**Hand-over after the visit: awning window for wet rooms**

The customer fits out flats and needs a small window for bathrooms, kitchens and laundries: an awning window, with one sash that swings out at the bottom. People must be able to air a steamy room while it rains. Volume is 30,000 a year, at a middle price.

**Fixed by the building**
- Face 600 wide by 655 high, to suit the tiling. The finished opening behind it is 594 by 649, and the face must cover the joint.
- At most 65 mm deep, measured outward from the face. A blind hangs close indoors, so nothing may stand more than 10 mm into the room when shut.
- The customer's obscure glass is 4 mm thick. At least 55% of the face should be clear glass.
- White outside and in.

**In use**
- Opens to at least 40 degrees and stays wherever it is left.
- One hand works it: at most 100 N to open and 50 N to close.
- Shut, it withstands 600 Pa of wind suction, and rain drains outdoors.
- A 150 N push on the handle, at either end of the handle's movement or with the sash fully open, leaves no lasting damage.
- 10,000 openings.
- One fitter lifts it into place: 8.5 kg at most.

**The maker**
An aluminium window shop that cuts and assembles its own profiles. It will pay for no more than eight new aluminium profile dies. Its bars are coated before assembly, so nothing may be welded or ground afterwards.

**Design reasoning**

Positions are given as y, outward from the trim's face, and u, inward from the window's outline.

## What wind, hand and wall ask

The air seal encloses about 527 × 582 mm, so 600 Pa gives 184 N; I design for 200 N. Squeezed seals add an estimated 40 N. The sash weighs about 5 kg by estimate, of which the glass is 507 × 562 × 4 mm × 2.5 g/cm³ = 2.85 kg.

The frame's box measures 590 × 645, which leaves 2 mm a side in the opening. The trim covers the joint: it laps the opening by 3 mm a side.

## Letting the head slide, so that weight hardly counts

| Choice | Taken | Weighed | Why it loses |
|---|---|---|---|
| Hanging the sash | Stays whose top end slides down | Fixed top hinges with a friction arm | At 40° the weight pulls shut with 48 N × 0.31 m × sin 40° = 9.6 N·m, and worn friction lets the sash drop |
| Moving it | Push on a locking lever | Crank and gearbox | The hand force is expected to be within the limit already; a gearbox adds cost and needs room in the sill |
| Holding the head shut | Nose in a V-shaped end cap | The stay's links alone | The short link stands only 4 mm off line in 55, so 60 N outward would put about 60 × 55/4 = 825 N in it |
| Bottom of the glazing | Fixed leg on the rail | A fourth bead | A 1.4 mm bead gives an M4 handle screw two threads; the leg gives six |

Each stay has a 215 mm strut, a 115 mm brace, a 55 mm short link and a slider. At the stop the strut has swung 38° and the sash 46°. The sash's mid-height then lies only about 5 mm lower than when shut.

A spring strip, 6 × 0.8 mm over a 25 mm span, is bent 0.4 mm by a set screw. It gives 48 × 190,000 × 0.256 × 0.4 / 25³ = 60 N on a nylon pad. The slider rubs at the pad and under the track's lips, so it drags with about 30 N. I estimate that the weight pulls each slider with at most 13 N.

## Thirteen millimetres beside the sash

The stay lies between jamb and stile, in a gap of 13 mm. Brace, strut and sash bar are each 2 mm thick and sit at levels 5, 8 and 11, with 1 mm washers at the pivots between them. The sash bar steps down 3 mm at its top, so that its nose lies wholly within the end cap.

Slots along the track (1.5 mm each way) square the sash. Slots across the sash bar (1 mm each way) set its head on the seals; the bar turns about its countersunk screw, and the screws in the slots then fix the setting.

## Shut at three points

The lever's tongue bears on a keeper on the sill, 20 mm above the outline. The two noses bear at about 630 mm. Of 240 N, the caps take 240 × 307/610 = 121 N, or 60 N each, and the lock takes 119 N.

- **Post:** 120 N × 36 mm on 90 mm³ is 48 MPa.
- **Sash bar:** 60 N × 50 mm on 80 mm³ is 38 MPa at the upper slot. If that screw slips and the next one holds, it is 90 MPa. Stainless 304 yields at about 230.
- **Lever stop:** 150 N × 82 mm is 12.3 N·m, or 1.03 kN at 12 mm radius. Acting 4.1 mm up the base's dog (35 mm³), it gives 120 MPa; the zinc yields at about 230.
- **Stay foot, sash fully open:** 150 N outward on the handle is 75 N a side, 419 mm below the strut's upper pivot. The short link, 140 mm above that pivot, answers with 75 × 419/140 = 225 N, so the strut pulls its foot with 300 N, 8.2 mm above the track's floor. Held by its two rivets alone, the foot would be expected to make the 0.8 mm floor yield at one of them. So a 2 mm tail reaches down under the lowest track screw, which clamps the foot to the jamb. The outward part of the pull, 190 N, tips the foot over its edge, 7 mm from the middle: 190 × 8.2/7 = 220 N at the screw. Over 7 mm of tail (10 mm³) that is about 150 MPa, again in zinc.

The lever turns 95°. Its pivot sits 2 mm above the base's middle, so the open lever passes the sill by about 3 mm as the sash swings out.

## Glass, and where the rain goes

The pane stands on two blocks, between foam tape and a wedge gasket. Two 10 mm holes in the bottom rail drain the glass rebate and the leg's hollow onto the sill. The sill's top falls 1 mm outward and has no outer seal to dam it. Head and jambs have an outer seal, and a full inner loop keeps out air. Both use one lip section, squeezed 1.4 mm plus 0.16 mm of coating.

## Seven dies and cold corners

Sill, head and jamb take a die each. Top rail and stiles share one, and bottom rail, bead and cleat take one each: seven. Frame and sash have the same 5 × 22 mm corner space, so one cleat fits all eight corners. Crimping needs no heat, so the bars can be coated first.

| Pieces | Material | Process | What it asks |
|---|---|---|---|
| Frame, sash, beads | Aluminium 6063-T6 | Extrude, saw, drill where needed, powder coat | Even walls, room for the coat |
| Cleats | Aluminium 6063-T6 | Slice an extruded angle | Notches within the section |
| Seals, gaskets, blocks | EPDM | Extrude, cut | One constant section |
| Tape | Foam | Cut strip | Flat |
| Track | Stainless 304 | Progressive die | Bend radius of one thickness |
| Links, sash bars | Stainless 304 | Stamp, tumble | Flat blanks, shallow countersinks |
| Pad springs | Stainless 301 | Blank from strip | Flat |
| Rivets, wear stud | Stainless 304 | Cold head, set | Solid of revolution |
| Slider, pad, keeper, hub cap | Acetal, PA6, PA6-GF30, TPE | Injection mould | Draft, thin walls |
| End cap, stay foot | Zinc | Die cast, tumble | Draft |
| Lever, handle base | Zinc | Die cast, coat black, machine the fits | Hollow backs, draft |

Glass, screws, pivot washers, bush, shim, and wave and retaining washers are bought.

## From bars to window

1. Cleat and crimp the frame; push in the seals; screw on the keeper.
2. Rivet the stays in a jig, fold them open and screw the tracks to the jambs.
3. Crimp the sash; fit blocks, tape, pane, beads and gaskets.
4. With the stays folded open, screw their bars to the stiles, the countersunk screws first. Adjust, then tighten the screws in the slots.
5. Fit base, washers, lever and hub cap. Set the friction.

## Against the brief

| Target | Verdict |
|---|---|
| Face 600 × 655, opening 594 × 649 | Met |
| Depth 65 mm; 10 mm into the room | Met: 58 mm; the grip stands out 5 mm |
| 4 mm glass; 55% clear | Met: 466 × 521 mm visible, 62% |
| White | Met by the profiles; handle, keeper and gaskets are black. Ask the buyer whether the handle and keeper must be white too |
| Opens 40° | Met: 46° |
| Stays where left | Missed below about 12°, where a breeze can move it; above that to be tested; the weight is held by estimate |
| 100 N to open, 50 N to close | To be tested; estimates 36 and 40 N |
| 600 Pa, rain drains out | Strength by the sums above; tightness to be tested |
| Airing in the rain | Not shown: fully open, the sash's top edge lies about 85 mm below the head and 2 mm behind its drip. To be tried in driven rain; if that gets in, the head needs a deeper drip, for which only 7 mm is left, and the stays an earlier stop: at 40° the gap is about 65 mm |
| Wet rooms | Open: end caps and stay feet are bare zinc against stainless; a corrosion test must show whether they need plating |
| 150 N at the handle's stops | 120 MPa in the dog; to be tested |
| 150 N with the sash fully open | 150 MPa in the stay foot's tail; to be tested: a sample must take this push before release |
| 10,000 openings | To be tested |
| 8.5 kg | Met: 7 kg |
| Eight dies, no welding | Met: seven, crimped |
| 30,000 a year | Processes chosen for it |
| Middle price | Not costed; dies, moulds and pieces must be priced before release |

The first two points stay open; the last two are trade-offs I accept:
- Below about 12° the stays hold only a few newtons at the handle, so a breeze can move the sash. Enough drag to hold it there would take closing past 50 N. Question to the buyer, to be answered before release: is staying put from 12° up enough, or is a catch for narrow airing worth its price? The model has no such catch; its place and its hold would have to be worked out.
- Dry pivots could bring closing up to the 50 N limit until the friction screws are eased. That also lessens the hold on the sash, so a dry sample must show one setting that serves both; failing that, the pivots need lubricated washers.
- The pane stands 6.5 mm off the rebate's floor, more than glazing needs, so that it passes the bead hooks by 3 mm.
- The shut links cover some of the stay screws, so servicing starts with the sash open.

design.py (build123d, millimetres) builds the pieces and their assembly, and ends with product, the parts list, where each made piece names the folder of its shop programs. Its other words: bodies: what moves as one, the first standing still; joins: how the copies of a body hold; joints: a tree, each at 0 in the pose drawn; holds_by: the pair that keeps a setting, or hand, or load; flexible: thin and springy; stops: copies that meet at the end of a range; loops: pins that close a linkage; order: each copy with the way it comes from, and how far; show: about six seconds of the product at work; stands: false if it is held, hung or bolted down; mounted: what a wall, door or bench holds; yearly: how many are made in a year; spec: the ratings, loads, sizes and flows of such a product; turn: leaves its place by turning. Part 1 of 2:

FILE: design.py
"""Top-hung aluminium window: one sash on two friction stays, locked by a lever."""
from functools import cache
from math import asin, cos, dist, radians, sin, sqrt, tan

from build123d import *


WIDTH, HEIGHT = 600, 655
LEFT, RIGHT = SIDES = -1, 1

# Profiles run along x. Their sections are drawn in y (outward from the trim's face) and u (inward from the window's outline).
WALL, THICK_WALL, CORNER_R = 1.5, 2, 0.4
LAND_T, LAND_W = 4.5, 10  # the rib that takes a screw's thread
TRIM_STEP_U, TRIM_U, FRAME_STEP_U, FRAME_U = 7.5, 12, 33, 42
FACE_Y, FRAME_STEP = 18, 0.5
TRIM_RETURN = 4.5
FRAME_BACK_U, REBATE_U, FRAME_OUT_Y = 5, 16, 43.5
DRIP_Y, DRIP_U = 58, 9
FIXING_D, RAIL_FIXINGS_X = 5.5, (-220, 220)  # for wall screws, sealed under their heads on site
JAMB_FIXINGS_Z = 100, 290, 582  # the upper two also go through the stay's track, beside its pivot and its cap
SILL_FALL = 1  # the sill has no outer seal: rain runs off its whole length, behind the sash's flange

# Weather seals: lips that lean toward the weather, on a barbed foot that is pushed in; the inner loop is the air seal
GROOVE_W, GROOVE_H, GROOVE_LIP, GROOVE_MOUTH = 7.4, 3, 1.2, 3
SEAL_TIP, SEAL_BARB, SEAL_NECK, SEAL_SHOULDER = 2, 4.2, 2.9, 5  # widths; the coated mouth grips the neck
LIP_T, LIP_REACH, SEAL_GAP, SEAL_SQUEEZE = 0.8, 4, 3, 1.4  # the coat adds 0.16 to the squeeze
INNER_SEAL = FACE_Y + THICK_WALL, FRAME_U - GROOVE_W / 2  # y and u of the groove's floor
OUTER_SEAL = FRAME_OUT_Y, 16

# Sash and glazing
SASH_Y, SASH_DEPTH = INNER_SEAL[0] + GROOVE_H + SEAL_GAP, 25
STACK = 13  # height of a stay
SASH_U, SASH_LAND_Y, FLOOR_U, FLANGE_U = REBATE_U + STACK, 37.5, 40, 9
SIGHT_U, GASKET_U = 62, 67
BEAD_U, BEAD_DEPTH, BEAD_WALL = 41, 10, 1.4
BEAD_LIP, BEAD_FOOT, BARB, BARB_L, HOOK_L, HOOK_PLAY = 6, 8.5, 0.7, 2, 3.5, 0.4  # the coat fills the hook's play
BEAD_FIT = 0.3  # play at each square end of a bead
BEAD_RELIEF = 22  # degrees; a side bead's top end is cut back to clear the top rail's hook
LEG_WALL, LEG_STEP = 2.5, 1  # the gasket's barb hooks under the step
WEEP_D, WEEPS_X = 10, (-210, 210)  # they drain the glass rebate and the leg's hollow downward, onto the sill
GLASS_T, GASKET_GAP, GASKET_SQUEEZE, GASKET_RIB, TAPE_GAP = 4, 2.5, 0.5, 1, 2
TAPE_T, TAPE_W = 3, 10
BLOCK_L, BLOCK_W, BLOCK_H, EDGE_BLOCK_H, BLOCKS_X = 50, 6, 6.5, 3.5, (-150, 150)  # the pane passes edge blocks and bead hooks by 3
GLASS_Y, GLASS_U = SASH_Y + BEAD_DEPTH + GASKET_GAP, FLOOR_U + BLOCK_H
LEDGE_Y = GLASS_Y + GLASS_T + TAPE_GAP

# Corner cleats, the same in frame and sash
HOLLOW_W, HOLLOW_DEPTH = FLOOR_U - WALL - SASH_U - LAND_T, SASH_DEPTH - 2 * WALL
CLEAT_LEG, CLEAT_PLAY, CLEAT_DEPTH = 36, 0.2, HOLLOW_DEPTH - 0.5
CRIMP_AT, CRIMP_L, CRIMP_W, CRIMP_DEPTH, SASH_CRIMP_Y = 24, 6, 6, 1, 46

# Friction stays. Heights count from the jamb's rebate.
TRACK_Y, TRACK_L, TRACK_W, TRACK_H, TRACK_T, TRACK_MOUTH = 31.5, 390, 18, 4, 0.8, 10
FOOT_Z, FOOT_TAIL, FOOT_SCREW = 260, 25, 19
FOOT_L, FOOT_RIVETS, FOOT_BORE = 24, (-8, 8), 5.5  # the punch that flares the strut's rivet passes through track and foot
STRUT_L, STRUT_KNEE, BRACE_L, SLIDER_PITCH, LINK_L = 215, 145, 115, 40, 55
STRUT_LEAD, LINK_LEAD = 7, 4  # the sash bar's pivots stand off the track's line: no dead centre, and the nose rises steeply into its cap
STRUT_SWING = 38  # the sash then stands at 46 degrees
LINK_W, LINK_T = 16, 2
WASHER_BORE, WASHER_D, WASHER_T = 5.3, 10, 1  # M5 nylon washer
BAR_TAIL, BAR_SCREWS, NOSE_L, NOSE_R = 35, (35, 105, 165), 15, 1.5
JOGGLE_AT, JOGGLE_ANGLE = 10, 30  # the sash bar's top end steps down, so that its nose lies deep in the cap
TRACK_ADJUST, BAR_ADJUST = 1.5, 1  # each way: slots along the track square the sash, slots across the bar set its head on the seals
SHOE_PLAY, SHOE_END, WING_T, WING_R = 0.25, 8, 2, 0.9
SLIDER_FLOOR = TRACK_H - TRACK_T - WING_T  # the pad spring lifts the slider against the track's lips
STOP_L, STOP_W, STOP_H, STOP_SCREW = 4, 10, 1.8, 12  # a bridge, pressed up from the track's floor
CAP_TAIL, CAP_RIVETS, CAP_SCREW, CAP_HEAD, CAP_H, CAP_FLOOR, CAP_WALL = 20, (-15, -5), 27, 12, 12.6, 2.3, 1.5
CAP_FLANK, CAP_DRAFT, CAP_CORE_R = 35, 1, 1.8
CAP_W, CAP_MOUTH = 19, 22.5  # the mouth flares, to catch the nose when the pivots' play lets it lean outward
CAP_STEP, CAP_STEP_DRAFT = 4.5, 3  # below this height the cap is as narrow as the track
BOSS_D, SET_SCREW_D, SET_SCREW_L = 9, 4, 6
PAD_L, PAD_W, PAD_T, PAD_RIB, PAD_H = 28, 6, 0.8, 1.5, 1.5  # the pad spring bridges a rib at each end of the pad
SPRING_T, SPRING_SET = 0.8, 0.4  # the friction screw bends it so far: 60 N on the pad, 30 N of drag
RIVET_D, RIVET_HOLE, RIVET_SINK, RIVET_RIM, RIVET_PLAY = 4.85, 5, 7, 0.2, 0.1  # a pivot's shoulder, and its end play
TENON_D, TENON_HOLE, TENON_SINK, TENON_BORE, TENON_DEPTH = 3.4, 3.5, 4.6, 2.2, 1  # its hollow tail, flared in the other piece
SCREW_D, SCREW_L, SCREW_HOLE, SCREW_PILOT = 4.2, 9.5, 4.4, 3.6  # ST4.2 tapping screws
SUNK_HEAD, PAN_HEAD, PAN_H = 7, 8, 3.1  # the pan head is that of ISO 7049
PILOT_MOUTH = 4.8  # chamfer in the stile, which keeps it off the cone of a countersunk head
DRAFT = 1.5
BAR_LEVEL, STRUT_LEVEL, BRACE_LEVEL = (STACK - LINK_T - n * (LINK_T + WASHER_T) for n in range(3))
SHOULDER = JOGGLE = LINK_T + WASHER_T
RIVET_SEAT, SPRING_LEVEL = BRACE_LEVEL - SHOULDER, TRACK_T + PAD_H - SPRING_SET
BOSS_TOP = SPRING_LEVEL + SPRING_T + SET_SCREW_L
FOOT_SEAT = STRUT_LEVEL - SHOULDER


def slider_z(swing):
    """Height of the brace's pivot on the slider when the strut has swung out so many degrees."""
    lean = asin(STRUT_LEAD / STRUT_L) + radians(swing)
    return FOOT_Z + STRUT_KNEE * cos(lean) + sqrt(BRACE_L**2 - (STRUT_KNEE * sin(lean)) ** 2)


def along(start, toward, distance):
    return tuple(a + (b - a) * distance / dist(start, toward) for a, b in zip(start, toward))


# Pivots of the shut stay, as (y, z)
P_FOOT = TRACK_Y, FOOT_Z
P_BAR_LOW = TRACK_Y + STRUT_LEAD, FOOT_Z + sqrt(STRUT_L**2 - STRUT_LEAD**2)
P_KNEE = along(P_FOOT, P_BAR_LOW, STRUT_KNEE)
P_BRACE = TRACK_Y, slider_z(0)
P_LINK = TRACK_Y, slider_z(0) + SLIDER_PITCH
P_BAR_TOP = TRACK_Y + LINK_LEAD, P_LINK[1] + sqrt(LINK_L**2 - LINK_LEAD**2)
P_NOSE = along(P_BAR_TOP, P_BAR_LOW, -NOSE_L)
BAR_PITCH = dist(P_BAR_TOP, P_BAR_LOW)
TRACK_Z = FOOT_Z - FOOT_TAIL
CAP_Z = TRACK_Z + TRACK_L
NOSE_REACH = NOSE_R - (STRUT_LEVEL - CAP_FLOOR) * tan(radians(CAP_DRAFT))  # the nose bears on the cap's outer flank
CAP_APEX = P_NOSE[1] - CAP_Z + NOSE_REACH / cos(radians(CAP_FLANK)) + (P_NOSE[0] - TRACK_Y) * tan(radians(CAP_FLANK))
STOP_Z = slider_z(STRUT_SWING) - SHOE_END - STOP_L / 2
TRACK_SCREWS_Z = FOOT_Z - FOOT_SCREW, STOP_Z - STOP_SCREW, CAP_Z - CAP_SCREW
TRACK_SCREW_SEATS = TRACK_T + WING_T, TRACK_T, TRACK_T  # the lowest screw clamps the stay foot's tail
BAR_SCREWS_AT = [along(P_BAR_TOP, P_BAR_LOW, d) for d in BAR_SCREWS]

# Handle. Heights count from the sash's face toward the room.
BASE_L, BASE_W, BASE_H = 50, 16, 7.5
PIVOT_RISE = 2  # the post stands above the base's middle, so that the open lever passes the sill by 3
BASE_U = SIGHT_U - BASE_W / 2
PIVOT_U = BASE_U + PIVOT_RISE
GRIP_L, GRIP_W, GRIP_DROP, GRIP_RISE, GRIP_R, NECK_R = 82, 17, 4.5, 5, 500, 30
TONGUE_L, TONGUE_W, LEVER_CORNER, EDGE_R = 41, 19, 1.5, 0.8
WAIST, WAIST_FROM, WAIST_TO = 1, 12, 22  # the tongue's left edge draws in below the hub
RIBS_AT, RIB_R, RIB_PROUD = (29, 35), 1.5, 0.6  # two small ribs on each edge of the tongue
STUD_AT, STUD_D, STUD_HEAD_D, STUD_DOME, STUD_DIMPLE = 36, 3, 5.2, 1.8, 0.8
STUD_HEAD_H = 2.3  # its flat head behind the tongue
LEVER_SWING = 95  # the tongue passes the sill from 84 degrees on
CAST_WALL, CORE_DRAFT, HUB_T, GRIP_T, GRIP_LIFT = 2, 2.5, 15.5, 7, 10
TONGUE_T, TONGUE_ROOT, TONGUE_FLAT = 4, 13, 32
BASE_SCREW_PITCH, BASE_SCREW_D, BASE_SCREW_L, BASE_HOLE, BASE_SINK = 38, 4, 12, 4.5, 9  # ISO 10642 M4
BASE_SCREWS_X = -BASE_SCREW_PITCH / 2, BASE_SCREW_PITCH / 2
HUB_R, LUG_REACH, BASE_CORE_H = 8.5, 13.5, 5
DOG_X, DOG_Y, DOG_PLAY = (10.4, 14), (-6, 2), 0.4  # the base's dog stops one of the lever's lugs at each end
POST_D, POST_TAP, POST_DRILL, POST_CORE = 9.95, 12, 4.2, 6
PIVOT_M, PIVOT_L, PIVOT_HEAD_D, PIVOT_HEAD_H = 5, 10, 9.5, 2.75  # ISO 7380 M5
RETAINER = 5.3, 15, 1  # ISO 7093 M5: bore, outside and thickness
BUSH_BORE, BUSH_D, BUSH_L, BUSH_FLANGE_D, BUSH_FLANGE_T, BUSH_LEAD = 10, 12, 15, 18, 1, 0.8
WAVE_BORE, WAVE_D, WAVE_T, WAVE_H = 10.2, 16, 0.2, 0.8  # 30 N at this height
SHIM = 10, 16, 0.5  # DIN 988: bore, outside and thickness
PLUG_D, PLUG_T, PLUG_H, PLUG_SQUEEZE, PLUG_BARB = 16, 1.5, 3, 0.2, 0.4  # cap over the pivot screw
KEEPER_L, KEEPER_W, KEEPER_T, KEEPER_LAND, KEEPER_RAMP = 20, 16, 3.5, 7.5, 2.5  # the screw's head lies within the land
KEEPER_SCREW_U, KEEPER_SCREW_D, KEEPER_SCREW_L, KEEPER_HOLE, KEEPER_SINK = 27.5, 3, 8, 3.4, 6.72  # ISO 10642 M3
PEG_U, PEG_D, PEG_L, PEG_HOLE, PEG_DEPTH = 21, 4, 2, 4.5, 2.3  # the peg's hole is blind
KEEPER_U = FRAME_STEP_U - KEEPER_W / 2
LEVER_LEVEL = SASH_Y - FACE_Y + KEEPER_T + STUD_HEAD_H
BUSH_LEVEL = BASE_H + WAVE_H + SHIM[2]
HUB_LEVEL, POST_TOP = BUSH_LEVEL + BUSH_FLANGE_T, BUSH_LEVEL + BUSH_L

TO_LEFT, TO_RIGHT, TO_ROOM, TO_OUTDOORS, DOWN, UP = (-1, 0, 0), (1, 0, 0), (0, -1, 0), (0, 1, 0), (0, 0, -1), (0, 0, 1)
ON_FLOOR = Align.CENTER, Align.CENTER, Align.MIN
HANGING = Align.CENTER, Align.CENTER, Align.MAX


def strip(y0, y1, u0, u1, mode=Mode.ADD):
    with Locations((y0, u0)):
        Rectangle(y1 - y0, u1 - u0, align=Align.MIN, mode=mode)


def outline(*points, mode=Mode.ADD):
    add(Face(Wire.make_polygon(points)), mode=mode)


def eased(section):
    """Rounds the corners of an extruded section wherever both edges are long enough."""
    tight = [v for e in section.edges() if e.length < 2.2 * CORNER_R for v in e.vertices()]
    fillet([v for v in section.vertices() if v not in tight], CORNER_R)


def seal_groove(y, u):
    strip(y - WALL, y + GROOVE_H, u - GROOVE_W / 2, u + GROOVE_W / 2)
    strip(y, y + GROOVE_H - GROOVE_LIP, u - GROOVE_W / 2 + GROOVE_LIP, u + GROOVE_W / 2 - GROOVE_LIP, Mode.SUBTRACT)
    strip(y, y + GROOVE_H, u - GROOVE_MOUTH / 2, u + GROOVE_MOUTH / 2, Mode.SUBTRACT)


@cache
def frame_section(drip=False, sill=False):
    with BuildSketch() as section:
        strip(0, TRIM_RETURN, 0, WALL)  # stepped trim
        strip(0, WALL, 0, TRIM_STEP_U)
        strip(WALL, 2 * WALL, TRIM_STEP_U - WALL, TRIM_U)
        strip(WALL, FACE_Y, TRIM_U - WALL, TRIM_U)
        strip(FACE_Y, FRAME_OUT_Y, FRAME_BACK_U, REBATE_U)  # box
        strip(FACE_Y + THICK_WALL, FRAME_OUT_Y - WALL, FRAME_BACK_U + WALL, REBATE_U - THICK_WALL, Mode.SUBTRACT)
        strip(TRACK_Y - LAND_W / 2, TRACK_Y + LAND_W / 2, REBATE_U - LAND_T, REBATE_U)  # land for the track's screws
        strip(FACE_Y, FACE_Y + (LAND_T if sill else THICK_WALL), REBATE_U, FRAME_STEP_U)  # upstand
        strip(FACE_Y + FRAME_STEP, FACE_Y + THICK_WALL, FRAME_STEP_U, FRAME_U)
        seal_groove(*INNER_SEAL)
        if sill:
            outline((FACE_Y + LAND_T, REBATE_U), (FRAME_OUT_Y, REBATE_U), (FACE_Y + LAND_T, REBATE_U + SILL_FALL))
        else:
            seal_groove(*OUTER_SEAL)
        if drip:
            strip(FRAME_OUT_Y, DRIP_Y, FRAME_BACK_U, FRAME_BACK_U + WALL)
            strip(DRIP_Y - WALL, DRIP_Y, FRAME_BACK_U, DRIP_U)
        eased(section)
    return section.sketch


@cache
def sash_section(leg=False):
    out, back, box = SASH_Y + SASH_DEPTH, SASH_Y + BEAD_DEPTH, SASH_U + LAND_T - THICK_WALL
    with BuildSketch() as section:
        strip(SASH_Y, out, box, FLOOR_U)
        strip(SASH_Y + WALL, out - WALL, box + THICK_WALL, FLOOR_U - WALL, Mode.SUBTRACT)
        strip(out - WALL, out, FLANGE_U, box)  # sealing flange
        strip(LEDGE_Y, LEDGE_Y + THICK_WALL, FLOOR_U, SIGHT_U)  # glass ledge
        if leg:  # carries the handle
            strip(SASH_Y, back - LEG_STEP, FLOOR_U, SIGHT_U)
            strip(SASH_Y, back, SIGHT_U - BEAD_LIP, SIGHT_U)
            strip(SASH_Y + LEG_WALL, back - LEG_STEP - WALL, FLOOR_U, SIGHT_U - WALL, Mode.SUBTRACT)
            strip(SASH_Y, SASH_Y + LAND_T, BASE_U - LAND_W / 2, SIGHT_U)
        else:  # land for the sash bar; ridge and hook for the bead
            strip(SASH_LAND_Y - LAND_W / 2, SASH_LAND_Y + LAND_W / 2, SASH_U, box)
            hook = BEAD_U - BARB + BEAD_WALL + HOOK_PLAY
            strip(SASH_Y, SASH_Y + WALL, FLOOR_U, BEAD_U)
            strip(back - 1, back - 1 + WALL, FLOOR_U, hook)
            strip(back - 1 + WALL - HOOK_L, back - 1 + WALL, hook, hook + BEAD_WALL)
        eased(section)
    return section.sketch


@cache
def bead_section():
    back, barb, toe, sole = SASH_Y + BEAD_DEPTH, SASH_Y + WALL + 0.1, SASH_Y + BEAD_FOOT, BEAD_U - BARB
    with BuildSketch() as section:
        strip(SASH_Y, SASH_Y + BEAD_WALL, BEAD_U, SIGHT_U)
        strip(SASH_Y, back, SIGHT_U - BEAD_WALL, SIGHT_U)
        strip(back - BEAD_WALL, back, SIGHT_U - BEAD_LIP, SIGHT_U)
        strip(SASH_Y, barb + BEAD_WALL, BEAD_U, BEAD_U + BEAD_WALL)
        eased(section)
        outline((barb, sole), (toe - BARB_L, sole), (toe, BEAD_U), (toe, sole + BEAD_WALL), (barb, sole + BEAD_WALL))  # foot
    return section.sketch


def seal_section(y, u):
    barb, top, side = y + GROOVE_H - GROOVE_LIP, y + GROOVE_H, u + (SEAL_SHOULDER - LIP_T) / 2
    root, tip = top + LIP_T / 2, top + SEAL_GAP + SEAL_SQUEEZE - LIP_T / 2
    with BuildSketch() as section:
        outline((y + 0.2, u - SEAL_TIP / 2), (barb, u - SEAL_BARB / 2), (barb, u + SEAL_BARB / 2), (y + 0.2, u + SEAL_TIP / 2))
        strip(barb, top, u - SEAL_NECK / 2, u + SEAL_NECK / 2)
        strip(top, top + LIP_T, u - SEAL_SHOULDER / 2, side)
        SlotCenterPoint(((root + tip) / 2, side - LIP_REACH / 2), (root, side), LIP_T)
    return section.sketch


def gasket_section():
    """A soft wedge. Only its rib and its top lip touch the glass, so that it is no stiffer than the foam opposite."""
    back, glass, lip, tip = SASH_Y + BEAD_DEPTH, GLASS_Y + GASKET_SQUEEZE, SASH_Y + 3, SIGHT_U - BEAD_LIP
    body, rib = glass - GASKET_RIB, SIGHT_U - BEAD_LIP / 2
    with BuildSketch() as section:
        with BuildLine():
            Polyline((lip, SIGHT_U + 1), (lip, SIGHT_U), (back, SIGHT_U), (back, tip), (back - 0.6, tip), (back + 1, tip - 3), (body, tip - 3),
                     (body, rib - GASKET_RIB), (glass, rib - 0.3), (glass, rib + 0.3), (body, rib + GASKET_RIB),
                     (body, GASKET_U - 3), (glass, GASKET_U - 1), (glass, GASKET_U))
            SagittaArc((glass, GASKET_U), (lip, SIGHT_U + 1), -0.6)
        make_face()
    return section.sketch


def tape_section():
    with BuildSketch() as section:
        strip(LEDGE_Y - TAPE_T, LEDGE_Y, SIGHT_U - TAPE_W, SIGHT_U)
    return section.sketch


def mitre(length, end):
    """The 45 degree cut through a corner of the window's outline; its normal points into the bar."""
    return Plane((end * length / 2, 0, 0), z_dir=(-end, 0, -1))


def mitred(section, length):
    with BuildPart() as bar:
        extrude(Plane.YZ * section, amount=length / 2, both=True)
        for end in SIDES:
            split(bisect_by=mitre(length, end))
    return bar.part


def crimp(length, y, u, wall):
    """Drives a lug of the hollow's outer wall (inside face at u) into the cleat's notch at each end."""
    for end in SIDES:
        tip = end * (length / 2 - u - CRIMP_AT)
        for level, mode in (u, Mode.ADD), (u - wall, Mode.SUBTRACT):
            lug = Face(Wire.make_polygon([(tip + end * CRIMP_L, y, level), (tip, y, level), (tip, y, level + CRIMP_DEPTH)]))
            extrude(lug, amount=CRIMP_W / 2, both=True, mode=mode)


FRAME_HOLLOW = FACE_Y + THICK_WALL + HOLLOW_DEPTH / 2, FRAME_BACK_U + WALL  # middle in y, outer side in u
SASH_HOLLOW = SASH_Y + SASH_DEPTH / 2, SASH_U + LAND_T


# Holes of the profiles: mouth, direction, diameter, depth
def fixing_holes(places):
    return [((x, TRACK_Y, FRAME_BACK_U), UP, FIXING_D, REBATE_U + SILL_FALL - FRAME_BACK_U) for x in places]


def jamb_holes(side):
    return fixing_holes(side * (z - HEIGHT / 2) for z in JAMB_FIXINGS_Z) + [
        ((side * (z - HEIGHT / 2), TRACK_Y, REBATE_U), DOWN, SCREW_PILOT, LAND_T) for z in TRACK_SCREWS_Z]


def stile_holes(side):
    return [((side * (z - HEIGHT / 2), y, SASH_U), UP, SCREW_PILOT, LAND_T) for y, z in BAR_SCREWS_AT]


RAIL_FIXINGS = fixing_holes(RAIL_FIXINGS_X)
KEEPER_THREAD = (0, FACE_Y, KEEPER_SCREW_U), TO_OUTDOORS, KEEPER_SCREW_D, LAND_T  # M3
PEG_SEAT = (0, FACE_Y, PEG_U), TO_OUTDOORS, PEG_HOLE, PEG_DEPTH
HANDLE_HOLES = [((x, SASH_Y, BASE_U), TO_OUTDOORS, BASE_SCREW_D, LAND_T) for x in BASE_SCREWS_X]  # M4
WEEP_Y = SASH_Y + BEAD_DEPTH - LEG_STEP - WALL / 2  # under the leg's back wall: open to both its sides
WEEP_HOLES = [((x, WEEP_Y, SASH_HOLLOW[1] - THICK_WALL), UP, WEEP_D, THICK_WALL + HOLLOW_W + 2 * WALL) for x in WEEPS_X]

def drill(holes, point=False):
    for mouth, way, d, depth in holes:
        with Locations(Plane(mouth, z_dir=way)):
            add(turned([(0, 0), (d / 2, 0), (d / 2, depth), (0, depth + 0.3 * d * point)]), mode=Mode.SUBTRACT)


def frame_member(length, holes, crimped, **kind):
    with BuildPart() as member:
        add(mitred(frame_section(**kind), length))
        drill(holes)
        if crimped:
            crimp(length, *FRAME_HOLLOW, WALL)
    return member.part


def sash_member(length, holes, crimped, leg=False):
    with BuildPart() as member:
        add(mitred(sash_section(leg), length))
        drill(holes)
        if crimped:
            crimp(length, SASH_CRIMP_Y, SASH_HOLLOW[1], THICK_WALL)
    return member.part


def make_head(crimped=True):
    return frame_member(WIDTH, RAIL_FIXINGS, crimped, drip=True)


def make_jamb(side, crimped=True):
    return frame_member(HEIGHT, jamb_holes(side), crimped)

def make_sill(crimped=True):
    with BuildPart() as sill:
        add(frame_member(WIDTH, [*RAIL_FIXINGS, KEEPER_THREAD], crimped, sill=True))
        drill([PEG_SEAT], point=True)
    return sill.part


def make_top_rail(crimped=True):
    return sash_member(WIDTH, [], crimped)


def make_bottom_rail(crimped=True):
    with BuildPart() as rail:
        add(sash_member(WIDTH, HANDLE_HOLES, crimped, leg=True))
        drill(WEEP_HOLES, point=True)
    return rail.part


def make_stile(side, crimped=True):
    with BuildPart() as stile:
        add(sash_member(HEIGHT, stile_holes(side), crimped))
        with Locations([mouth for mouth, *_ in stile_holes(side)]):
            Cone(PILOT_MOUTH / 2, 0, PILOT_MOUTH / 2, align=ON_FLOOR, mode=Mode.SUBTRACT)
    return stile.part


def cleat_section():
    near, far = CLEAT_PLAY, HOLLOW_W - CLEAT_PLAY
    root, deep = CRIMP_AT - CRIMP_L, CRIMP_DEPTH
    with BuildSketch() as section:
        outline((near, near), (root, near), (CRIMP_AT, deep), (CRIMP_AT, near), (CLEAT_LEG - 3, near), (CLEAT_LEG, near + 1),
                (CLEAT_LEG, far - 1), (CLEAT_LEG - 3, far), (far, far))
        mirror(about=Plane((0, 0, 0), z_dir=(1, -1, 0)))
    return section.sketch


def make_cleat():
    with BuildPart() as cleat:
        extrude(cleat_section(), amount=CLEAT_DEPTH / 2, both=True)
    return cleat.part


def make_top_bead():
    with BuildPart() as bead:
        extrude(Plane.YZ * bead_section(), amount=WIDTH / 2 - SIGHT_U - BEAD_FIT, both=True)
    return bead.part


def make_side_bead(side):
    with BuildPart() as bead:
        add(mitred(bead_section(), HEIGHT + 2 * SIGHT_U))
        split(bisect_by=mitre(HEIGHT, -side))
        split(bisect_by=Plane((side * (HEIGHT / 2 - BEAD_U - BEAD_FIT), SASH_Y, 0), z_dir=(-side, -tan(radians(BEAD_RELIEF)), 0)))
    return bead.part


def make_seal(groove, length):
    return mitred(seal_section(*groove), length)


def make_gasket(length):
    return mitred(gasket_section(), length)


def make_tape(length):
    return mitred(tape_section(), length)


def make_block(height):
    with BuildPart() as block:
        Box(BLOCK_L, BLOCK_W, height, align=ON_FLOOR)
    return block.part


def make_pane():
    with BuildPart() as pane:
        Box(WIDTH - 2 * GLASS_U, GLASS_T, HEIGHT - 2 * GLASS_U)
    return pane.part


# Pieces of a stay lie along x, with z away from the jamb.
PIVOT, TENON, SUNK_SCREW = (RIVET_HOLE, RIVET_SINK), (TENON_HOLE, TENON_SINK), (SCREW_HOLE, SUNK_HEAD)  # hole and countersink
TRACK_RIVETS = [TRACK_L + x for x in CAP_RIVETS] + [FOOT_TAIL + x for x in FOOT_RIVETS]
TRACK_SLOTS = [(z - TRACK_Z, SCREW_HOLE) for z in TRACK_SCREWS_Z] + [(z - TRACK_Z, FIXING_D) for z in JAMB_FIXINGS_Z if z > TRACK_Z]


def sink(places, z, hole, mouth, way=1):
    """90 degree countersunk holes in the face at height z that looks along way."""
    with Locations([Plane((x, 0, z), z_dir=(0, 0, way)) for x in places]):
        CounterSinkHole(hole / 2, mouth / 2, counter_sink_angle=90)


@cache
def make_track():
    half = STOP_W / 2
    with BuildPart() as track:
        with BuildSketch(Plane.YZ):
            with Locations((0, TRACK_H / 2)):
                RectangleRounded(TRACK_W, TRACK_H, 2 * TRACK_T)
                RectangleRounded(TRACK_W - 2 * TRACK_T, TRACK_H - 2 * TRACK_T, TRACK_T, mode=Mode.SUBTRACT)
            with Locations((0, TRACK_H)):
                Rectangle(TRACK_MOUTH, TRACK_H, mode=Mode.SUBTRACT)
        extrude(amount=TRACK_L)
        for level, mode in (TRACK_T, Mode.ADD), (0, Mode.SUBTRACT):  # the slider's stop
            with BuildSketch(Plane.YZ.offset(STOP_Z - TRACK_Z)):
                outline((-half, level), (half, level), (half - STOP_H, level + STOP_H), (STOP_H - half, level + STOP_H))
            extrude(amount=STOP_L / 2, both=True, mode=mode)
        with BuildSketch():
            for x, width in TRACK_SLOTS:
                with Locations((x, 0)):
                    SlotCenterToCenter(2 * TRACK_ADJUST, width)
            with Locations((FOOT_TAIL, 0)):
                Circle(FOOT_BORE / 2)
        extrude(amount=TRACK_T, mode=Mode.SUBTRACT)
        sink(TRACK_RIVETS, 0, *TENON, -1)
    return track.part


def shoe(start, end, floor=TRACK_T, top=TRACK_H):
    """A length of the T that fits the track."""
    with BuildPart() as tee:
        with BuildSketch(Plane.YZ.offset(start)):
            with Locations((0, floor + WING_T / 2)):
                RectangleRounded(TRACK_W - 2 * (TRACK_T + SHOE_PLAY), WING_T, WING_R)
            strip(SHOE_PLAY - TRACK_MOUTH / 2, TRACK_MOUTH / 2 - SHOE_PLAY, floor, top)
        extrude(amount=end - start)
    return tee.part


def pad_pocket():
    with BuildPart() as pocket:
        with BuildSketch():
            with Locations((SLIDER_PITCH / 2, 0)):
                RectangleRounded(PAD_L + 2 * SHOE_PLAY, PAD_W + 2 * SHOE_PLAY, PAD_T)
        extrude(amount=TRACK_T + PAD_H + SPRING_T + 0.2)
    return pocket.part


@cache
def make_slider():
    with BuildPart() as slider:
        add(shoe(-SHOE_END, SLIDER_PITCH + SHOE_END, SLIDER_FLOOR, BRACE_LEVEL))
        with BuildSketch(Plane.XY.offset(BRACE_LEVEL)):
            with Locations((SLIDER_PITCH / 2, 0)):
                Circle(BOSS_D / 2)
        extrude(amount=BOSS_TOP - BRACE_LEVEL, taper=DRAFT)
        add(pad_pocket(), mode=Mode.SUBTRACT)
        with Locations((SLIDER_PITCH / 2, 0)):
            Hole(SET_SCREW_D / 2)  # M4
        with Locations((0, 0, RIVET_SEAT), (SLIDER_PITCH, 0, RIVET_SEAT)):
            Cylinder(RIVET_SINK / 2, RIVET_SEAT, align=HANGING, mode=Mode.SUBTRACT)
        sink((0, SLIDER_PITCH), RIVET_SEAT, *PIVOT, -1)
    return slider.part


def make_friction_pad():
    with BuildPart() as pad:
        with BuildSketch():
            RectangleRounded(PAD_L, PAD_W, PAD_T)
        extrude(amount=PAD_H)
        with Locations((0, 0, PAD_T)):
            Box(PAD_L - 2 * PAD_RIB, PAD_W, PAD_H, align=ON_FLOOR, mode=Mode.SUBTRACT)
    return pad.part


def make_pad_spring():
    with BuildPart() as spring:
        with BuildSketch():
            RectangleRounded(PAD_L, PAD_W, PAD_T)
        extrude(amount=SPRING_T)
    return spring.part


@cache
def make_foot():
    """Carries the strut's pivot, and is riveted to the track on both sides of it. The lowest track screw clamps its tail to the jamb."""
    with BuildPart() as foot:
        add(shoe(-FOOT_L / 2, FOOT_L / 2))
        add(shoe(-FOOT_TAIL, -FOOT_L / 2, top=TRACK_T + WING_T))
        with BuildSketch(Plane.XY.offset(TRACK_T)):  # the same slot as in the track
            with Locations((-FOOT_SCREW, 0)):
                SlotCenterToCenter(2 * TRACK_ADJUST, SCREW_HOLE)
        extrude(amount=WING_T, mode=Mode.SUBTRACT)
        with BuildSketch(Plane.XY.offset(TRACK_H)):
            Circle(BOSS_D / 2)
        extrude(amount=STRUT_LEVEL - WASHER_T - TRACK_H, taper=DRAFT)
        with Locations(Plane((0, 0, FOOT_SEAT), z_dir=DOWN)):
            cone(FOOT_BORE, FOOT_SEAT, Mode.SUBTRACT)
        sink([0], FOOT_SEAT, *TENON, -1)
        sink(FOOT_RIVETS, TRACK_H, *TENON)
    return foot.part


def cap_reliefs():
    """Room for the jamb's seal groove under the cap's mouth, for either hand."""
    with BuildPart() as room:
        with BuildSketch():
            with Locations([(CAP_HEAD / 2, side * TRACK_W) for side in SIDES]):
                Rectangle(2 * CAP_HEAD, TRACK_W)
        extrude(amount=CAP_STEP, taper=CAP_STEP_DRAFT)
    return room.part


@cache
def make_end_cap():
    half, mouth = CAP_W / 2, CAP_MOUTH / 2
    corner = CAP_APEX - mouth * tan(radians(CAP_FLANK))
    with BuildSketch() as vee:  # catches the sash bar's nose
        outline((corner, -mouth), (CAP_HEAD, -half), (CAP_HEAD, half), (corner, mouth), (CAP_APEX, 0))
        fillet(vee.vertices(), 0.6)
    with BuildSketch(Plane.XY.offset(CAP_H)) as hollow:
        with Locations([(CAP_HEAD - CAP_WALL - CAP_CORE_R, side * (half - CAP_WALL - CAP_CORE_R)) for side in SIDES]):
            Circle(CAP_CORE_R)
    with BuildPart() as cap:
        add(shoe(-CAP_TAIL, CAP_APEX + 1))
        extrude(vee.sketch, amount=CAP_FLOOR)
        extrude(Pos(0, 0, CAP_FLOOR) * vee.sketch, amount=CAP_H - CAP_FLOOR, taper=CAP_DRAFT)
        extrude(hollow.sketch, amount=CAP_FLOOR - CAP_H, taper=CORE_DRAFT, mode=Mode.SUBTRACT)
        add(cap_reliefs(), mode=Mode.SUBTRACT)
        sink(CAP_RIVETS, TRACK_H, *TENON)
    return cap.part


@cache
def flat_link(length, *holes):
    with BuildPart() as link:
        with BuildSketch():
            with Locations((length / 2, 0)):
                SlotCenterToCenter(length, LINK_W)
        extrude(amount=LINK_T)
        for x, size, way in holes:
            sink([x], LINK_T * (way > 0), *size, way)
    return link.part


# Length, then each hole: its place, its size, and the face that is countersunk
STRUT = STRUT_L, (0, PIVOT, 1), (STRUT_KNEE, TENON, 1), (STRUT_L, PIVOT, -1)
BRACE = BRACE_L, (0, TENON, 1), (BRACE_L, PIVOT, -1)
LINK = LINK_L, (0, TENON, 1), (LINK_L, PIVOT, -1)


def make_strut():
    return flat_link(*STRUT)


def make_brace():
    return flat_link(*BRACE)


def make_short_link():
    return flat_link(*LINK)


def sash_bar_outline(end=BAR_PITCH + BAR_TAIL):
    half, flank = LINK_W / 2, asin((LINK_W / 2 - NOSE_R) / NOSE_L)
    shoulder, tip = -half * tan(flank / 2), -NOSE_L - NOSE_R * sin(flank)
    with BuildSketch() as plate:
        with BuildLine():
            Polyline((tip, NOSE_R * cos(flank)), (shoulder, half), (end, half))
            ThreePointArc((end, half), (end + half, 0), (end, -half))
            Polyline((end, -half), (shoulder, -half), (tip, -NOSE_R * cos(flank)))
            ThreePointArc((tip, -NOSE_R * cos(flank)), (-NOSE_L - NOSE_R, 0), (tip, NOSE_R * cos(flank)))
        make_face()
    return plate.sketch


@cache
def make_sash_bar():
    high, low, crest = LINK_T / 2, LINK_T / 2 - JOGGLE, JOGGLE_AT + JOGGLE / tan(radians(JOGGLE_ANGLE))
    with BuildPart() as bar:
        with BuildSketch(Plane.XZ):
            with BuildLine():
                FilletPolyline((-2 * NOSE_L, low), (JOGGLE_AT, low), (crest, high), (2 * BAR_PITCH, high), radius=1.5 * LINK_T)
            trace(line_width=LINK_T)
        extrude(amount=LINK_W, both=True)
        extrude(sash_bar_outline(), amount=2 * JOGGLE, both=True, mode=Mode.INTERSECT)
        with BuildSketch():
            with Locations([(x, 0) for x in BAR_SCREWS[:-1]]):
                SlotCenterToCenter(2 * BAR_ADJUST, SCREW_HOLE, rotation=90)
        extrude(amount=LINK_T, mode=Mode.SUBTRACT)
        sink([0], LINK_T - JOGGLE, *TENON)
        sink([BAR_PITCH], LINK_T, *TENON)
        sink(BAR_SCREWS[-1:], 0, *SUNK_SCREW, -1)
    return bar.part


def rivet_head(d, mouth):
    rim = mouth / 2 - RIVET_RIM
    return [(0, 0), (rim, 0), (rim, RIVET_RIM), (d / 2, (mouth - d) / 2)]


def shouldered(length):
    """Head and shoulder of a pivot. The shoulder seats on the fixed piece, so that setting the tail leaves the link free."""
    return rivet_head(RIVET_D, RIVET_SINK - 2 * RIVET_PLAY) + [(RIVET_D / 2, length), (TENON_D / 2, length)]


# The profile from the head to the tenon, and the length as set
SHORT_RIVET = shouldered(SHOULDER), SHOULDER + LINK_T
CAP_RIVET = rivet_head(TENON_D, TENON_SINK), TRACK_H


def turned(profile):
    with BuildPart() as piece:
        with BuildSketch(Plane.XZ):
            outline(*profile)
        revolve(axis=Axis.Z)
    return piece.part


def make_rivet(body, length):
    flare, floor = (TENON_SINK - TENON_D) / 2, length - TENON_DEPTH
    return turned(body + [(TENON_D / 2, length - flare), (TENON_SINK / 2, length), (TENON_BORE / 2 + flare, length),
                          (TENON_BORE / 2, length - flare), (TENON_BORE / 2, floor), (0, floor)])


def ring(bore, outside, thickness):
    return turned([(bore / 2, 0), (outside / 2, 0), (outside / 2, thickness), (bore / 2, thickness)])


def hex_socket(z, across_flats, depth):
    extrude(Pos(0, 0, z) * Face(Wire.make_polygon([Vector(across_flats / sqrt(3), 0).rotate(Axis.Z, a) for a in range(0, 360, 60)])),
            amount=-depth, mode=Mode.SUBTRACT)


def make_set_screw():
    r = SET_SCREW_D / 2
    with BuildPart() as screw:
        add(turned([(0, 0), (0, -SET_SCREW_L), (r - 0.5, -SET_SCREW_L), (r, 0.5 - SET_SCREW_L), (r, 0)]))
        hex_socket(0, 2, 2.3)
    return screw.part


def make_tapping_screw(pan):
    r = SCREW_D / 2
    with BuildPart() as screw:
        add(turned([(0, 0), (0, -SCREW_L), (0.4, -SCREW_L), (r, 3 - SCREW_L), (r, 0)]))
        if pan:
            Cylinder(PAN_HEAD / 2, PAN_H, align=ON_FLOOR)
            fillet(screw.edges().sort_by(Axis.Z)[-1], PAN_H / 2)
        else:
            Cone(r, SUNK_HEAD / 2, SUNK_HEAD / 2 - r, align=HANGING)
        with Locations((0, 0, PAN_H * pan)):
            for turn in 0, 90:
                Box(4, 1, 1.8, rotation=(0, 0, turn), align=HANGING, mode=Mode.SUBTRACT)  # cross recess
    return screw.part


# Pieces of the handle stand on z, which points into the room.
def core(sketch, height):
    """A drafted pocket with a rounded floor."""
    with BuildPart() as pocket:
        extrude(sketch, amount=height, taper=CORE_DRAFT)
        fillet(pocket.edges().group_by(Axis.Z)[-1], EDGE_R)
    return pocket.part


def cone(d, height, mode=Mode.ADD):
    """A cored hole or a boss that widens upward from d."""
    Cone(d / 2, d / 2 + height * tan(radians(CORE_DRAFT)), height, align=ON_FLOOR, mode=mode)


def make_handle_base():
    grow, lean = (LEVER_LEVEL - BASE_H) * tan(radians(DRAFT)), radians(LEVER_SWING - 90)
    pocket_from, pocket_to = POST_CORE / 2 + 3, (BASE_SCREW_PITCH - BASE_SINK) / 2 - 1
    pocket = core(RectangleRounded(pocket_to - pocket_from, BASE_W - 2 * CAST_WALL, 1.5), BASE_CORE_H)
    centre = core(Circle(POST_CORE / 2), BASE_CORE_H)
    with BuildPart() as base:
        with BuildSketch() as plan:
            with Locations((0, -PIVOT_RISE)):
                Rectangle(BASE_L, BASE_W)
            Circle(HUB_R)  # seat of the wave washer
            fillet([v for v in plan.vertices() if abs(v.X) > 1], 1.5)
        extrude(amount=BASE_H, taper=DRAFT)
        fillet(base.edges().group_by(Axis.Z)[-1], 0.5)
        with BuildSketch(Plane.XY.offset(BASE_H)) as dog:
            ends = DOG_X[0] - grow, DOG_X[1] + grow
            outline(*[(x, (DOG_Y[0] - grow) / cos(lean) + x * tan(lean)) for x in ends], *[(x, DOG_Y[1] + grow) for x in reversed(ends)])
            fillet(dog.vertices(), 0.5)
        extrude(amount=LEVER_LEVEL - DOG_PLAY - BASE_H, taper=DRAFT)
        Cylinder(POST_D / 2, POST_TOP, align=ON_FLOOR)
        with Locations((0, 0, POST_TOP)):
            CounterBoreHole(POST_DRILL / 2, PIVOT_M / 2, POST_TAP)  # M5
        add(centre, mode=Mode.SUBTRACT)
        with Locations([(side * (pocket_from + pocket_to) / 2, -PIVOT_RISE) for side in SIDES]):
            add(pocket, mode=Mode.SUBTRACT)
        with Locations([(x, -PIVOT_RISE, 0) for x in BASE_SCREWS_X]):
            cone(BASE_HOLE, BASE_H, Mode.SUBTRACT)
        with Locations([(x, -PIVOT_RISE, BASE_H) for x in BASE_SCREWS_X]):
            CounterSinkHole(BASE_HOLE / 2, BASE_SINK / 2, counter_sink_angle=90)
    return base.part


def grip_outline(high=GRIP_W / 2 - GRIP_DROP):
    low = -GRIP_DROP - GRIP_W / 2
    with BuildSketch() as grip:
        with BuildLine():
            RadiusArc((0, low), (GRIP_L, low + GRIP_RISE), -GRIP_R)
            Line((GRIP_L, low + GRIP_RISE), (GRIP_L - 1, high + GRIP_RISE))
            RadiusArc((GRIP_L - 1, high + GRIP_RISE), (0, high), GRIP_R)
            Line((0, high), (0, low))
        make_face()
    return grip.sketch


def lever_outline():
    half = TONGUE_W / 2
    with BuildSketch() as plan:
        Circle(half)
        outline((-half, 0), (-half, -WAIST_FROM), (WAIST - half, -WAIST_TO), (WAIST - half, -TONGUE_L), (half, -TONGUE_L), (half, 0))
        add(grip_outline())
        waist = [v for v in plan.vertices() if v.X < 0 and 1 < -v.Y < TONGUE_FLAT]
        fillet([v for v in plan.vertices() if v not in waist and (v.X > TONGUE_W or v.Y < -1)], LEVER_CORNER)
        fillet([v for v in plan.vertices() if v in waist or 1 < v.X < TONGUE_W and v.Y > 1], NECK_R)
    return plan.sketch


def under_grip(hub, tip):
    """All that lies under a face which is level over the hub and sweeps out along the grip."""
    reach, start, end = 2 * GRIP_L, DOG_X[1] + 3, GRIP_L + 1
    with BuildPart() as room:
        with BuildSketch(Plane.XZ):
            with BuildLine():
                Polyline((end, tip), (reach, tip), (reach, -reach), (-reach, -reach), (-reach, hub), (start, hub))
                Spline((start, hub), (end, tip), tangents=((1, 0), (1, 0)), tangent_scalars=(0.5, 1.5))
            make_face()
        extrude(amount=reach, both=True)
    return room.part

def over_tongue(drop=0):
    """All that lies over a face which falls from the hub to the thin tip of the tongue."""
    hub, tip, end = HUB_T - drop, TONGUE_T - drop, -TONGUE_L - 1
    with BuildPart() as room:
        with BuildSketch(Plane.YZ.offset(-TONGUE_W)):
            with BuildLine():
                Polyline((-TONGUE_ROOT, hub), (-TONGUE_ROOT, 2 * HUB_T), (end, 2 * HUB_T), (end, tip), (-TONGUE_FLAT, tip))
                Spline((-TONGUE_FLAT, tip), (-TONGUE_ROOT, hub), tangents=((1, 0), (1, 0)))
            make_face()
        extrude(amount=2 * TONGUE_W)
    return room.part


def lever_hollow():
    """Two pockets. The walls that carry the lugs are thicker; a hard push lands the one of the tongue on the dog."""
    with BuildPart() as hollow:
        with BuildSketch() as plan:
            add(offset(grip_outline(DOG_Y[1] + CAST_WALL - 0.2), -CAST_WALL, mode=Mode.PRIVATE))
            Rectangle(2 * HUB_R + 0.2, 2 * GRIP_W, rotation=-8, mode=Mode.SUBTRACT)
            strip(DOG_Y[0] + 1, HUB_R - 3, 5 - TONGUE_FLAT, -HUB_R - 0.1)
            fillet(plan.vertices(), 1.5)
        extrude(amount=GRIP_LIFT + GRIP_T, taper=CORE_DRAFT)
        add(under_grip(HUB_T - CAST_WALL, GRIP_LIFT + GRIP_T - CAST_WALL), mode=Mode.INTERSECT)
        add(over_tongue(CAST_WALL), mode=Mode.SUBTRACT)
        fillet(front_rim(hollow), 0.5)
    return hollow.part


def front_rim(piece):
    """The edges between a casting's front and its drafted sides."""
    front = [e for face in piece.faces() if face.normal_at().Z > 0.5 for e in face.edges()]
    return [e for e in front if front.count(e) == 1]


def hub_outline():
    """The hub behind the lever, with a lug under the grip and one under the tongue."""
    with BuildSketch() as hub:
        Circle(HUB_R)
        strip(0, LUG_REACH, DOG_Y[1], TONGUE_W)
        strip(-TONGUE_W, DOG_Y[0], -LUG_REACH, 0)
        add(lever_outline(), mode=Mode.INTERSECT)
    return hub.sketch

def make_lever():
    seat = POST_TOP - LEVER_LEVEL
    with BuildPart() as lever:
        extrude(lever_outline(), amount=GRIP_LIFT + GRIP_T + 1, taper=1)
        add(under_grip(HUB_T, GRIP_LIFT + GRIP_T), mode=Mode.INTERSECT)
        add(over_tongue(), mode=Mode.SUBTRACT)
        fillet(front_rim(lever), EDGE_R)
        inset = TONGUE_W / 2 + RIB_PROUD - RIB_R
        with Locations([(x, -y) for x in (WAIST - inset, inset) for y in RIBS_AT]):
            Cone(RIB_R, RIB_R - 0.1, TONGUE_T - EDGE_R - 0.2, align=ON_FLOOR)
        add([under_grip(0, GRIP_LIFT), lever_hollow()], mode=Mode.SUBTRACT)
        add(mirror(extrude(hub_outline(), amount=LEVER_LEVEL - HUB_LEVEL, taper=DRAFT, mode=Mode.PRIVATE), Plane.XY, mode=Mode.PRIVATE))
        with Locations((0, 0, seat)):
            cone(RETAINER[1] + 0.5, HUB_T - seat, Mode.SUBTRACT)
        with Locations((0, 0, HUB_T)):
            CounterBoreHole(BUSH_D / 2, PLUG_D / 2, PLUG_H)
        with Locations((0, -STUD_AT)):
            Hole(STUD_D / 2 + 0.05)
    return lever.part


def make_hub_cap():
    r, barb, skirt = PLUG_D / 2 + PLUG_SQUEEZE, PLUG_D / 2 + PLUG_BARB, PLUG_D / 2 - PLUG_T
    return turned([(0, 0), (0, -PLUG_T), (skirt, -PLUG_T), (skirt + 0.1, -PLUG_H), (r - 0.4, -PLUG_H),
                   (barb, 1 - PLUG_H), (barb, 1.6 - PLUG_H), (r, 1.6 - PLUG_H), (r, 0)])


def make_keeper():
    half, land = KEEPER_L / 2, KEEPER_LAND / 2
    with BuildPart() as keeper:
        with BuildSketch():
            RectangleRounded(KEEPER_L, KEEPER_W, 2)
        extrude(amount=KEEPER_T, taper=DRAFT)
        with BuildSketch(Plane.XZ):  # a ramp for either hand
            outline((-half, 0), (half, 0), (half, KEEPER_T - KEEPER_RAMP), (land, KEEPER_T), (-land, KEEPER_T), (-half, KEEPER_T - KEEPER_RAMP))
        extrude(amount=KEEPER_W, both=True, mode=Mode.INTERSECT)
        with Locations((0, PEG_U - KEEPER_U)):
            Cylinder(PEG_D / 2, PEG_L, align=HANGING)
        with Locations((0, KEEPER_SCREW_U - KEEPER_U, KEEPER_T)):
            CounterSinkHole(KEEPER_HOLE / 2, KEEPER_SINK / 2, counter_sink_angle=90)
    return keeper.part


def make_sunk_screw(d, length, head):
    with BuildPart() as screw:
        add(turned([(0, 0), (0, -length), (d / 2, -length), (d / 2, (d - head) / 2), (head / 2, 0)]))
        hex_socket(0, d / 2 + 0.5, 0.4 * d)
    return screw.part


def make_pivot_screw():
    with BuildPart() as screw:
        with BuildSketch(Plane.XZ):
            with BuildLine():
                Polyline((2, PIVOT_HEAD_H), (0, PIVOT_HEAD_H), (0, -PIVOT_L), (PIVOT_M / 2, -PIVOT_L), (PIVOT_M / 2, 0),
                         (PIVOT_HEAD_D / 2, 0), (PIVOT_HEAD_D / 2, 0.4))
                RadiusArc((2, PIVOT_HEAD_H), (PIVOT_HEAD_D / 2, 0.4), PIVOT_M)
            make_face()
        revolve(axis=Axis.Z)
        hex_socket(PIVOT_HEAD_H, 3, 1.6)
    return screw.part


def make_bush():
    with BuildPart() as bush:
        with Locations((0, 0, BUSH_FLANGE_T)):
            Cylinder(BUSH_D / 2, BUSH_L, align=HANGING)
        chamfer(bush.edges().filter_by(GeomType.CIRCLE).sort_by(Axis.Z)[0], BUSH_LEAD, BUSH_LEAD * tan(radians(30)),
                reference=bush.faces().filter_by(GeomType.CYLINDER)[0])
        Cylinder(BUSH_FLANGE_D / 2, BUSH_FLANGE_T, align=ON_FLOOR)
        Hole(BUSH_BORE / 2)
        mouth, rim = bush.edges().filter_by(GeomType.CIRCLE).group_by(Axis.Z)[-1].sort_by(SortBy.RADIUS)
        chamfer(mouth, 0.3)
        fillet(rim, 0.2)
    return bush.part


def make_wave_washer():
    rise, turns = (WAVE_H - WAVE_T) / 2, [radians(a) for a in range(0, 360, 10)]
    rims = [Edge.make_spline([(d / 2 * cos(a), d / 2 * sin(a), rise + rise * cos(3 * a)) for a in turns], periodic=True) for d in (WAVE_BORE, WAVE_D)]
    with BuildPart() as washer:
        extrude(Face.make_surface_from_curves(*rims), amount=WAVE_T, dir=UP)
    return washer.part


def stud_head():
    """The flat head, which rides on the keeper."""
    r = STUD_HEAD_D / 2
    return [(0, 0), (r - 1, 0), (r - 0.3, 0.2), (r, 0.6), (r, STUD_HEAD_H), (STUD_D / 2, STUD_HEAD_H)]


def make_stud():
    r, front = STUD_HEAD_D / 2, STUD_HEAD_H + TONGUE_T
    with BuildPart() as stud:
        with BuildSketch(Plane.XZ):
            with BuildLine():
                Polyline((STUD_DIMPLE, front + STUD_DOME), (0, front + STUD_DOME - STUD_DIMPLE), *stud_head(), (STUD_D / 2, front), (r, front))
                RadiusArc((STUD_DIMPLE, front + STUD_DOME), (r, front), r)  # the tail, as set
            make_face()
        revolve(axis=Axis.Z)
    return stud.part


BOTTOM, TOP = Location(), Pos(0, 0, HEIGHT) * Rot(0, 180, 0)
UPRIGHT = {side: Pos(side * WIDTH / 2, 0, HEIGHT / 2) * Rot(0, -90 * side, 0) for side in SIDES}


def corners(y, u):
    """Places of the four cleats in a hollow: two below, then two above."""
    return [edge * Pos(-end * (WIDTH / 2 - u), y, u) * Rot(0, 45 * end - 45, 0) * Rot(90, 0, 0) for edge in (BOTTOM, TOP) for end in SIDES]


def stay_point(side, point, level=0):
    return side * (WIDTH / 2 - REBATE_U - level), *point


def on_stay(point, level=0, toward=None):
    """Places of a piece in the left and the right stay."""
    way = (0, toward[0] - point[0], toward[1] - point[1]) if toward else (0, 0, 1)
    return [Location(Plane(stay_point(side, point, level), x_dir=way, z_dir=(-side, 0, 0))) for side in SIDES]


def facing_room(y, z, x=0):
    return Pos(x, y, z) * Rot(90, 0, 0)


def on_handle(level, x=0, up=0):
    return facing_room(SASH_Y - level, PIVOT_U + up, x)


SHORT_RIVETS = (P_BRACE, RIVET_SEAT), (P_LINK, RIVET_SEAT), (P_KNEE, BRACE_LEVEL), (P_BAR_LOW, STRUT_LEVEL), (P_BAR_TOP, BRACE_LEVEL)
WASHERS = (P_KNEE, STRUT_LEVEL), (P_BAR_LOW, BAR_LEVEL), (P_BAR_TOP, STRUT_LEVEL), (P_FOOT, STRUT_LEVEL)
P_PAD = along(P_BRACE, P_LINK, SLIDER_PITCH / 2)
BLOCK_SEAT = Pos(0, GLASS_Y + GLASS_T / 2, FLOOR_U)

if __name__ == "__main__":
    rails, uprights = (BOTTOM, TOP), UPRIGHT.values()
    cleat, pan_screw, short_rivet, flip = make_cleat(), make_tapping_screw(pan=True), make_rivet(*SHORT_RIVET), Rot(180, 0, 0)
    pivots = [at for seat in SHORT_RIVETS for at in on_stay(*seat)] + [at * flip for at in on_stay(P_FOOT, STRUT_LEVEL + LINK_T)]
    assembly = Compound(children=[
        BOTTOM * make_sill(),  # Sill-1
        TOP * make_head(),  # Head-1
        UPRIGHT[LEFT] * make_jamb(LEFT),  # Left jamb-1
        UPRIGHT[RIGHT] * make_jamb(RIGHT),  # Right jamb-1
        *[at * cleat for at in corners(*FRAME_HOLLOW) + corners(*SASH_HOLLOW)],  # Cleat
        *[at * make_seal(INNER_SEAL, WIDTH) for at in rails],  # Inner rail seal
        *[at * make_seal(INNER_SEAL, HEIGHT) for at in uprights],  # Inner jamb seal
        TOP * make_seal(OUTER_SEAL, WIDTH),  # Outer rail seal-1
        *[at * make_seal(OUTER_SEAL, HEIGHT) for at in uprights],  # Outer jamb seal
        BOTTOM * make_bottom_rail(),  # Bottom rail-1
        TOP * make_top_rail(),  # Top rail-1
        UPRIGHT[LEFT] * make_stile(LEFT),  # Left stile-1
        UPRIGHT[RIGHT] * make_stile(RIGHT),  # Right stile-1
        TOP * make_top_bead(),  # Top bead-1
        UPRIGHT[LEFT] * make_side_bead(LEFT),  # Left bead-1
        UPRIGHT[RIGHT] * make_side_bead(RIGHT),  # Right bead-1
        Pos(0, GLASS_Y + GLASS_T / 2, HEIGHT / 2) * make_pane(),  # Pane-1
        *[Pos(x, 0, 0) * BLOCK_SEAT * make_block(BLOCK_H) for x in BLOCKS_X],  # Setting block
        *[at * BLOCK_SEAT * make_block(EDGE_BLOCK_H) for at in (*uprights, TOP)],  # Edge block
        *[at * make_tape(WIDTH) for at in rails],  # Rail tape
        *[at * make_tape(HEIGHT) for at in uprights],  # Stile tape
        *[at * make_gasket(WIDTH) for at in rails],  # Rail gasket
        *[at * make_gasket(HEIGHT) for at in uprights],  # Stile gasket
        *[at * make_track() for at in on_stay((TRACK_Y, TRACK_Z))],  # Track
        *[at * make_foot() for at in on_stay(P_FOOT)],  # Stay foot
        *[at * make_end_cap() for at in on_stay((TRACK_Y, CAP_Z))],  # End cap
        *[at * make_slider() for at in on_stay(P_BRACE)],  # Slider
        *[at * make_friction_pad() for at in on_stay(P_PAD, TRACK_T)],  # Friction pad
        *[at * make_pad_spring() for at in on_stay(P_PAD, SPRING_LEVEL)],  # Pad spring
        *[at * make_set_screw() for at in on_stay(P_PAD, BOSS_TOP)],  # Friction screw
        *[at * make_strut() for at in on_stay(P_FOOT, STRUT_LEVEL, P_BAR_LOW)],  # Strut
        *[at * make_brace() for at in on_stay(P_BRACE, BRACE_LEVEL, P_KNEE)],  # Brace
        *[at * make_short_link() for at in on_stay(P_LINK, BRACE_LEVEL, P_BAR_TOP)],  # Short link
        *[at * make_sash_bar() for at in on_stay(P_BAR_TOP, BAR_LEVEL, P_BAR_LOW)],  # Sash bar
        *[at * short_rivet for at in pivots],  # Short rivet
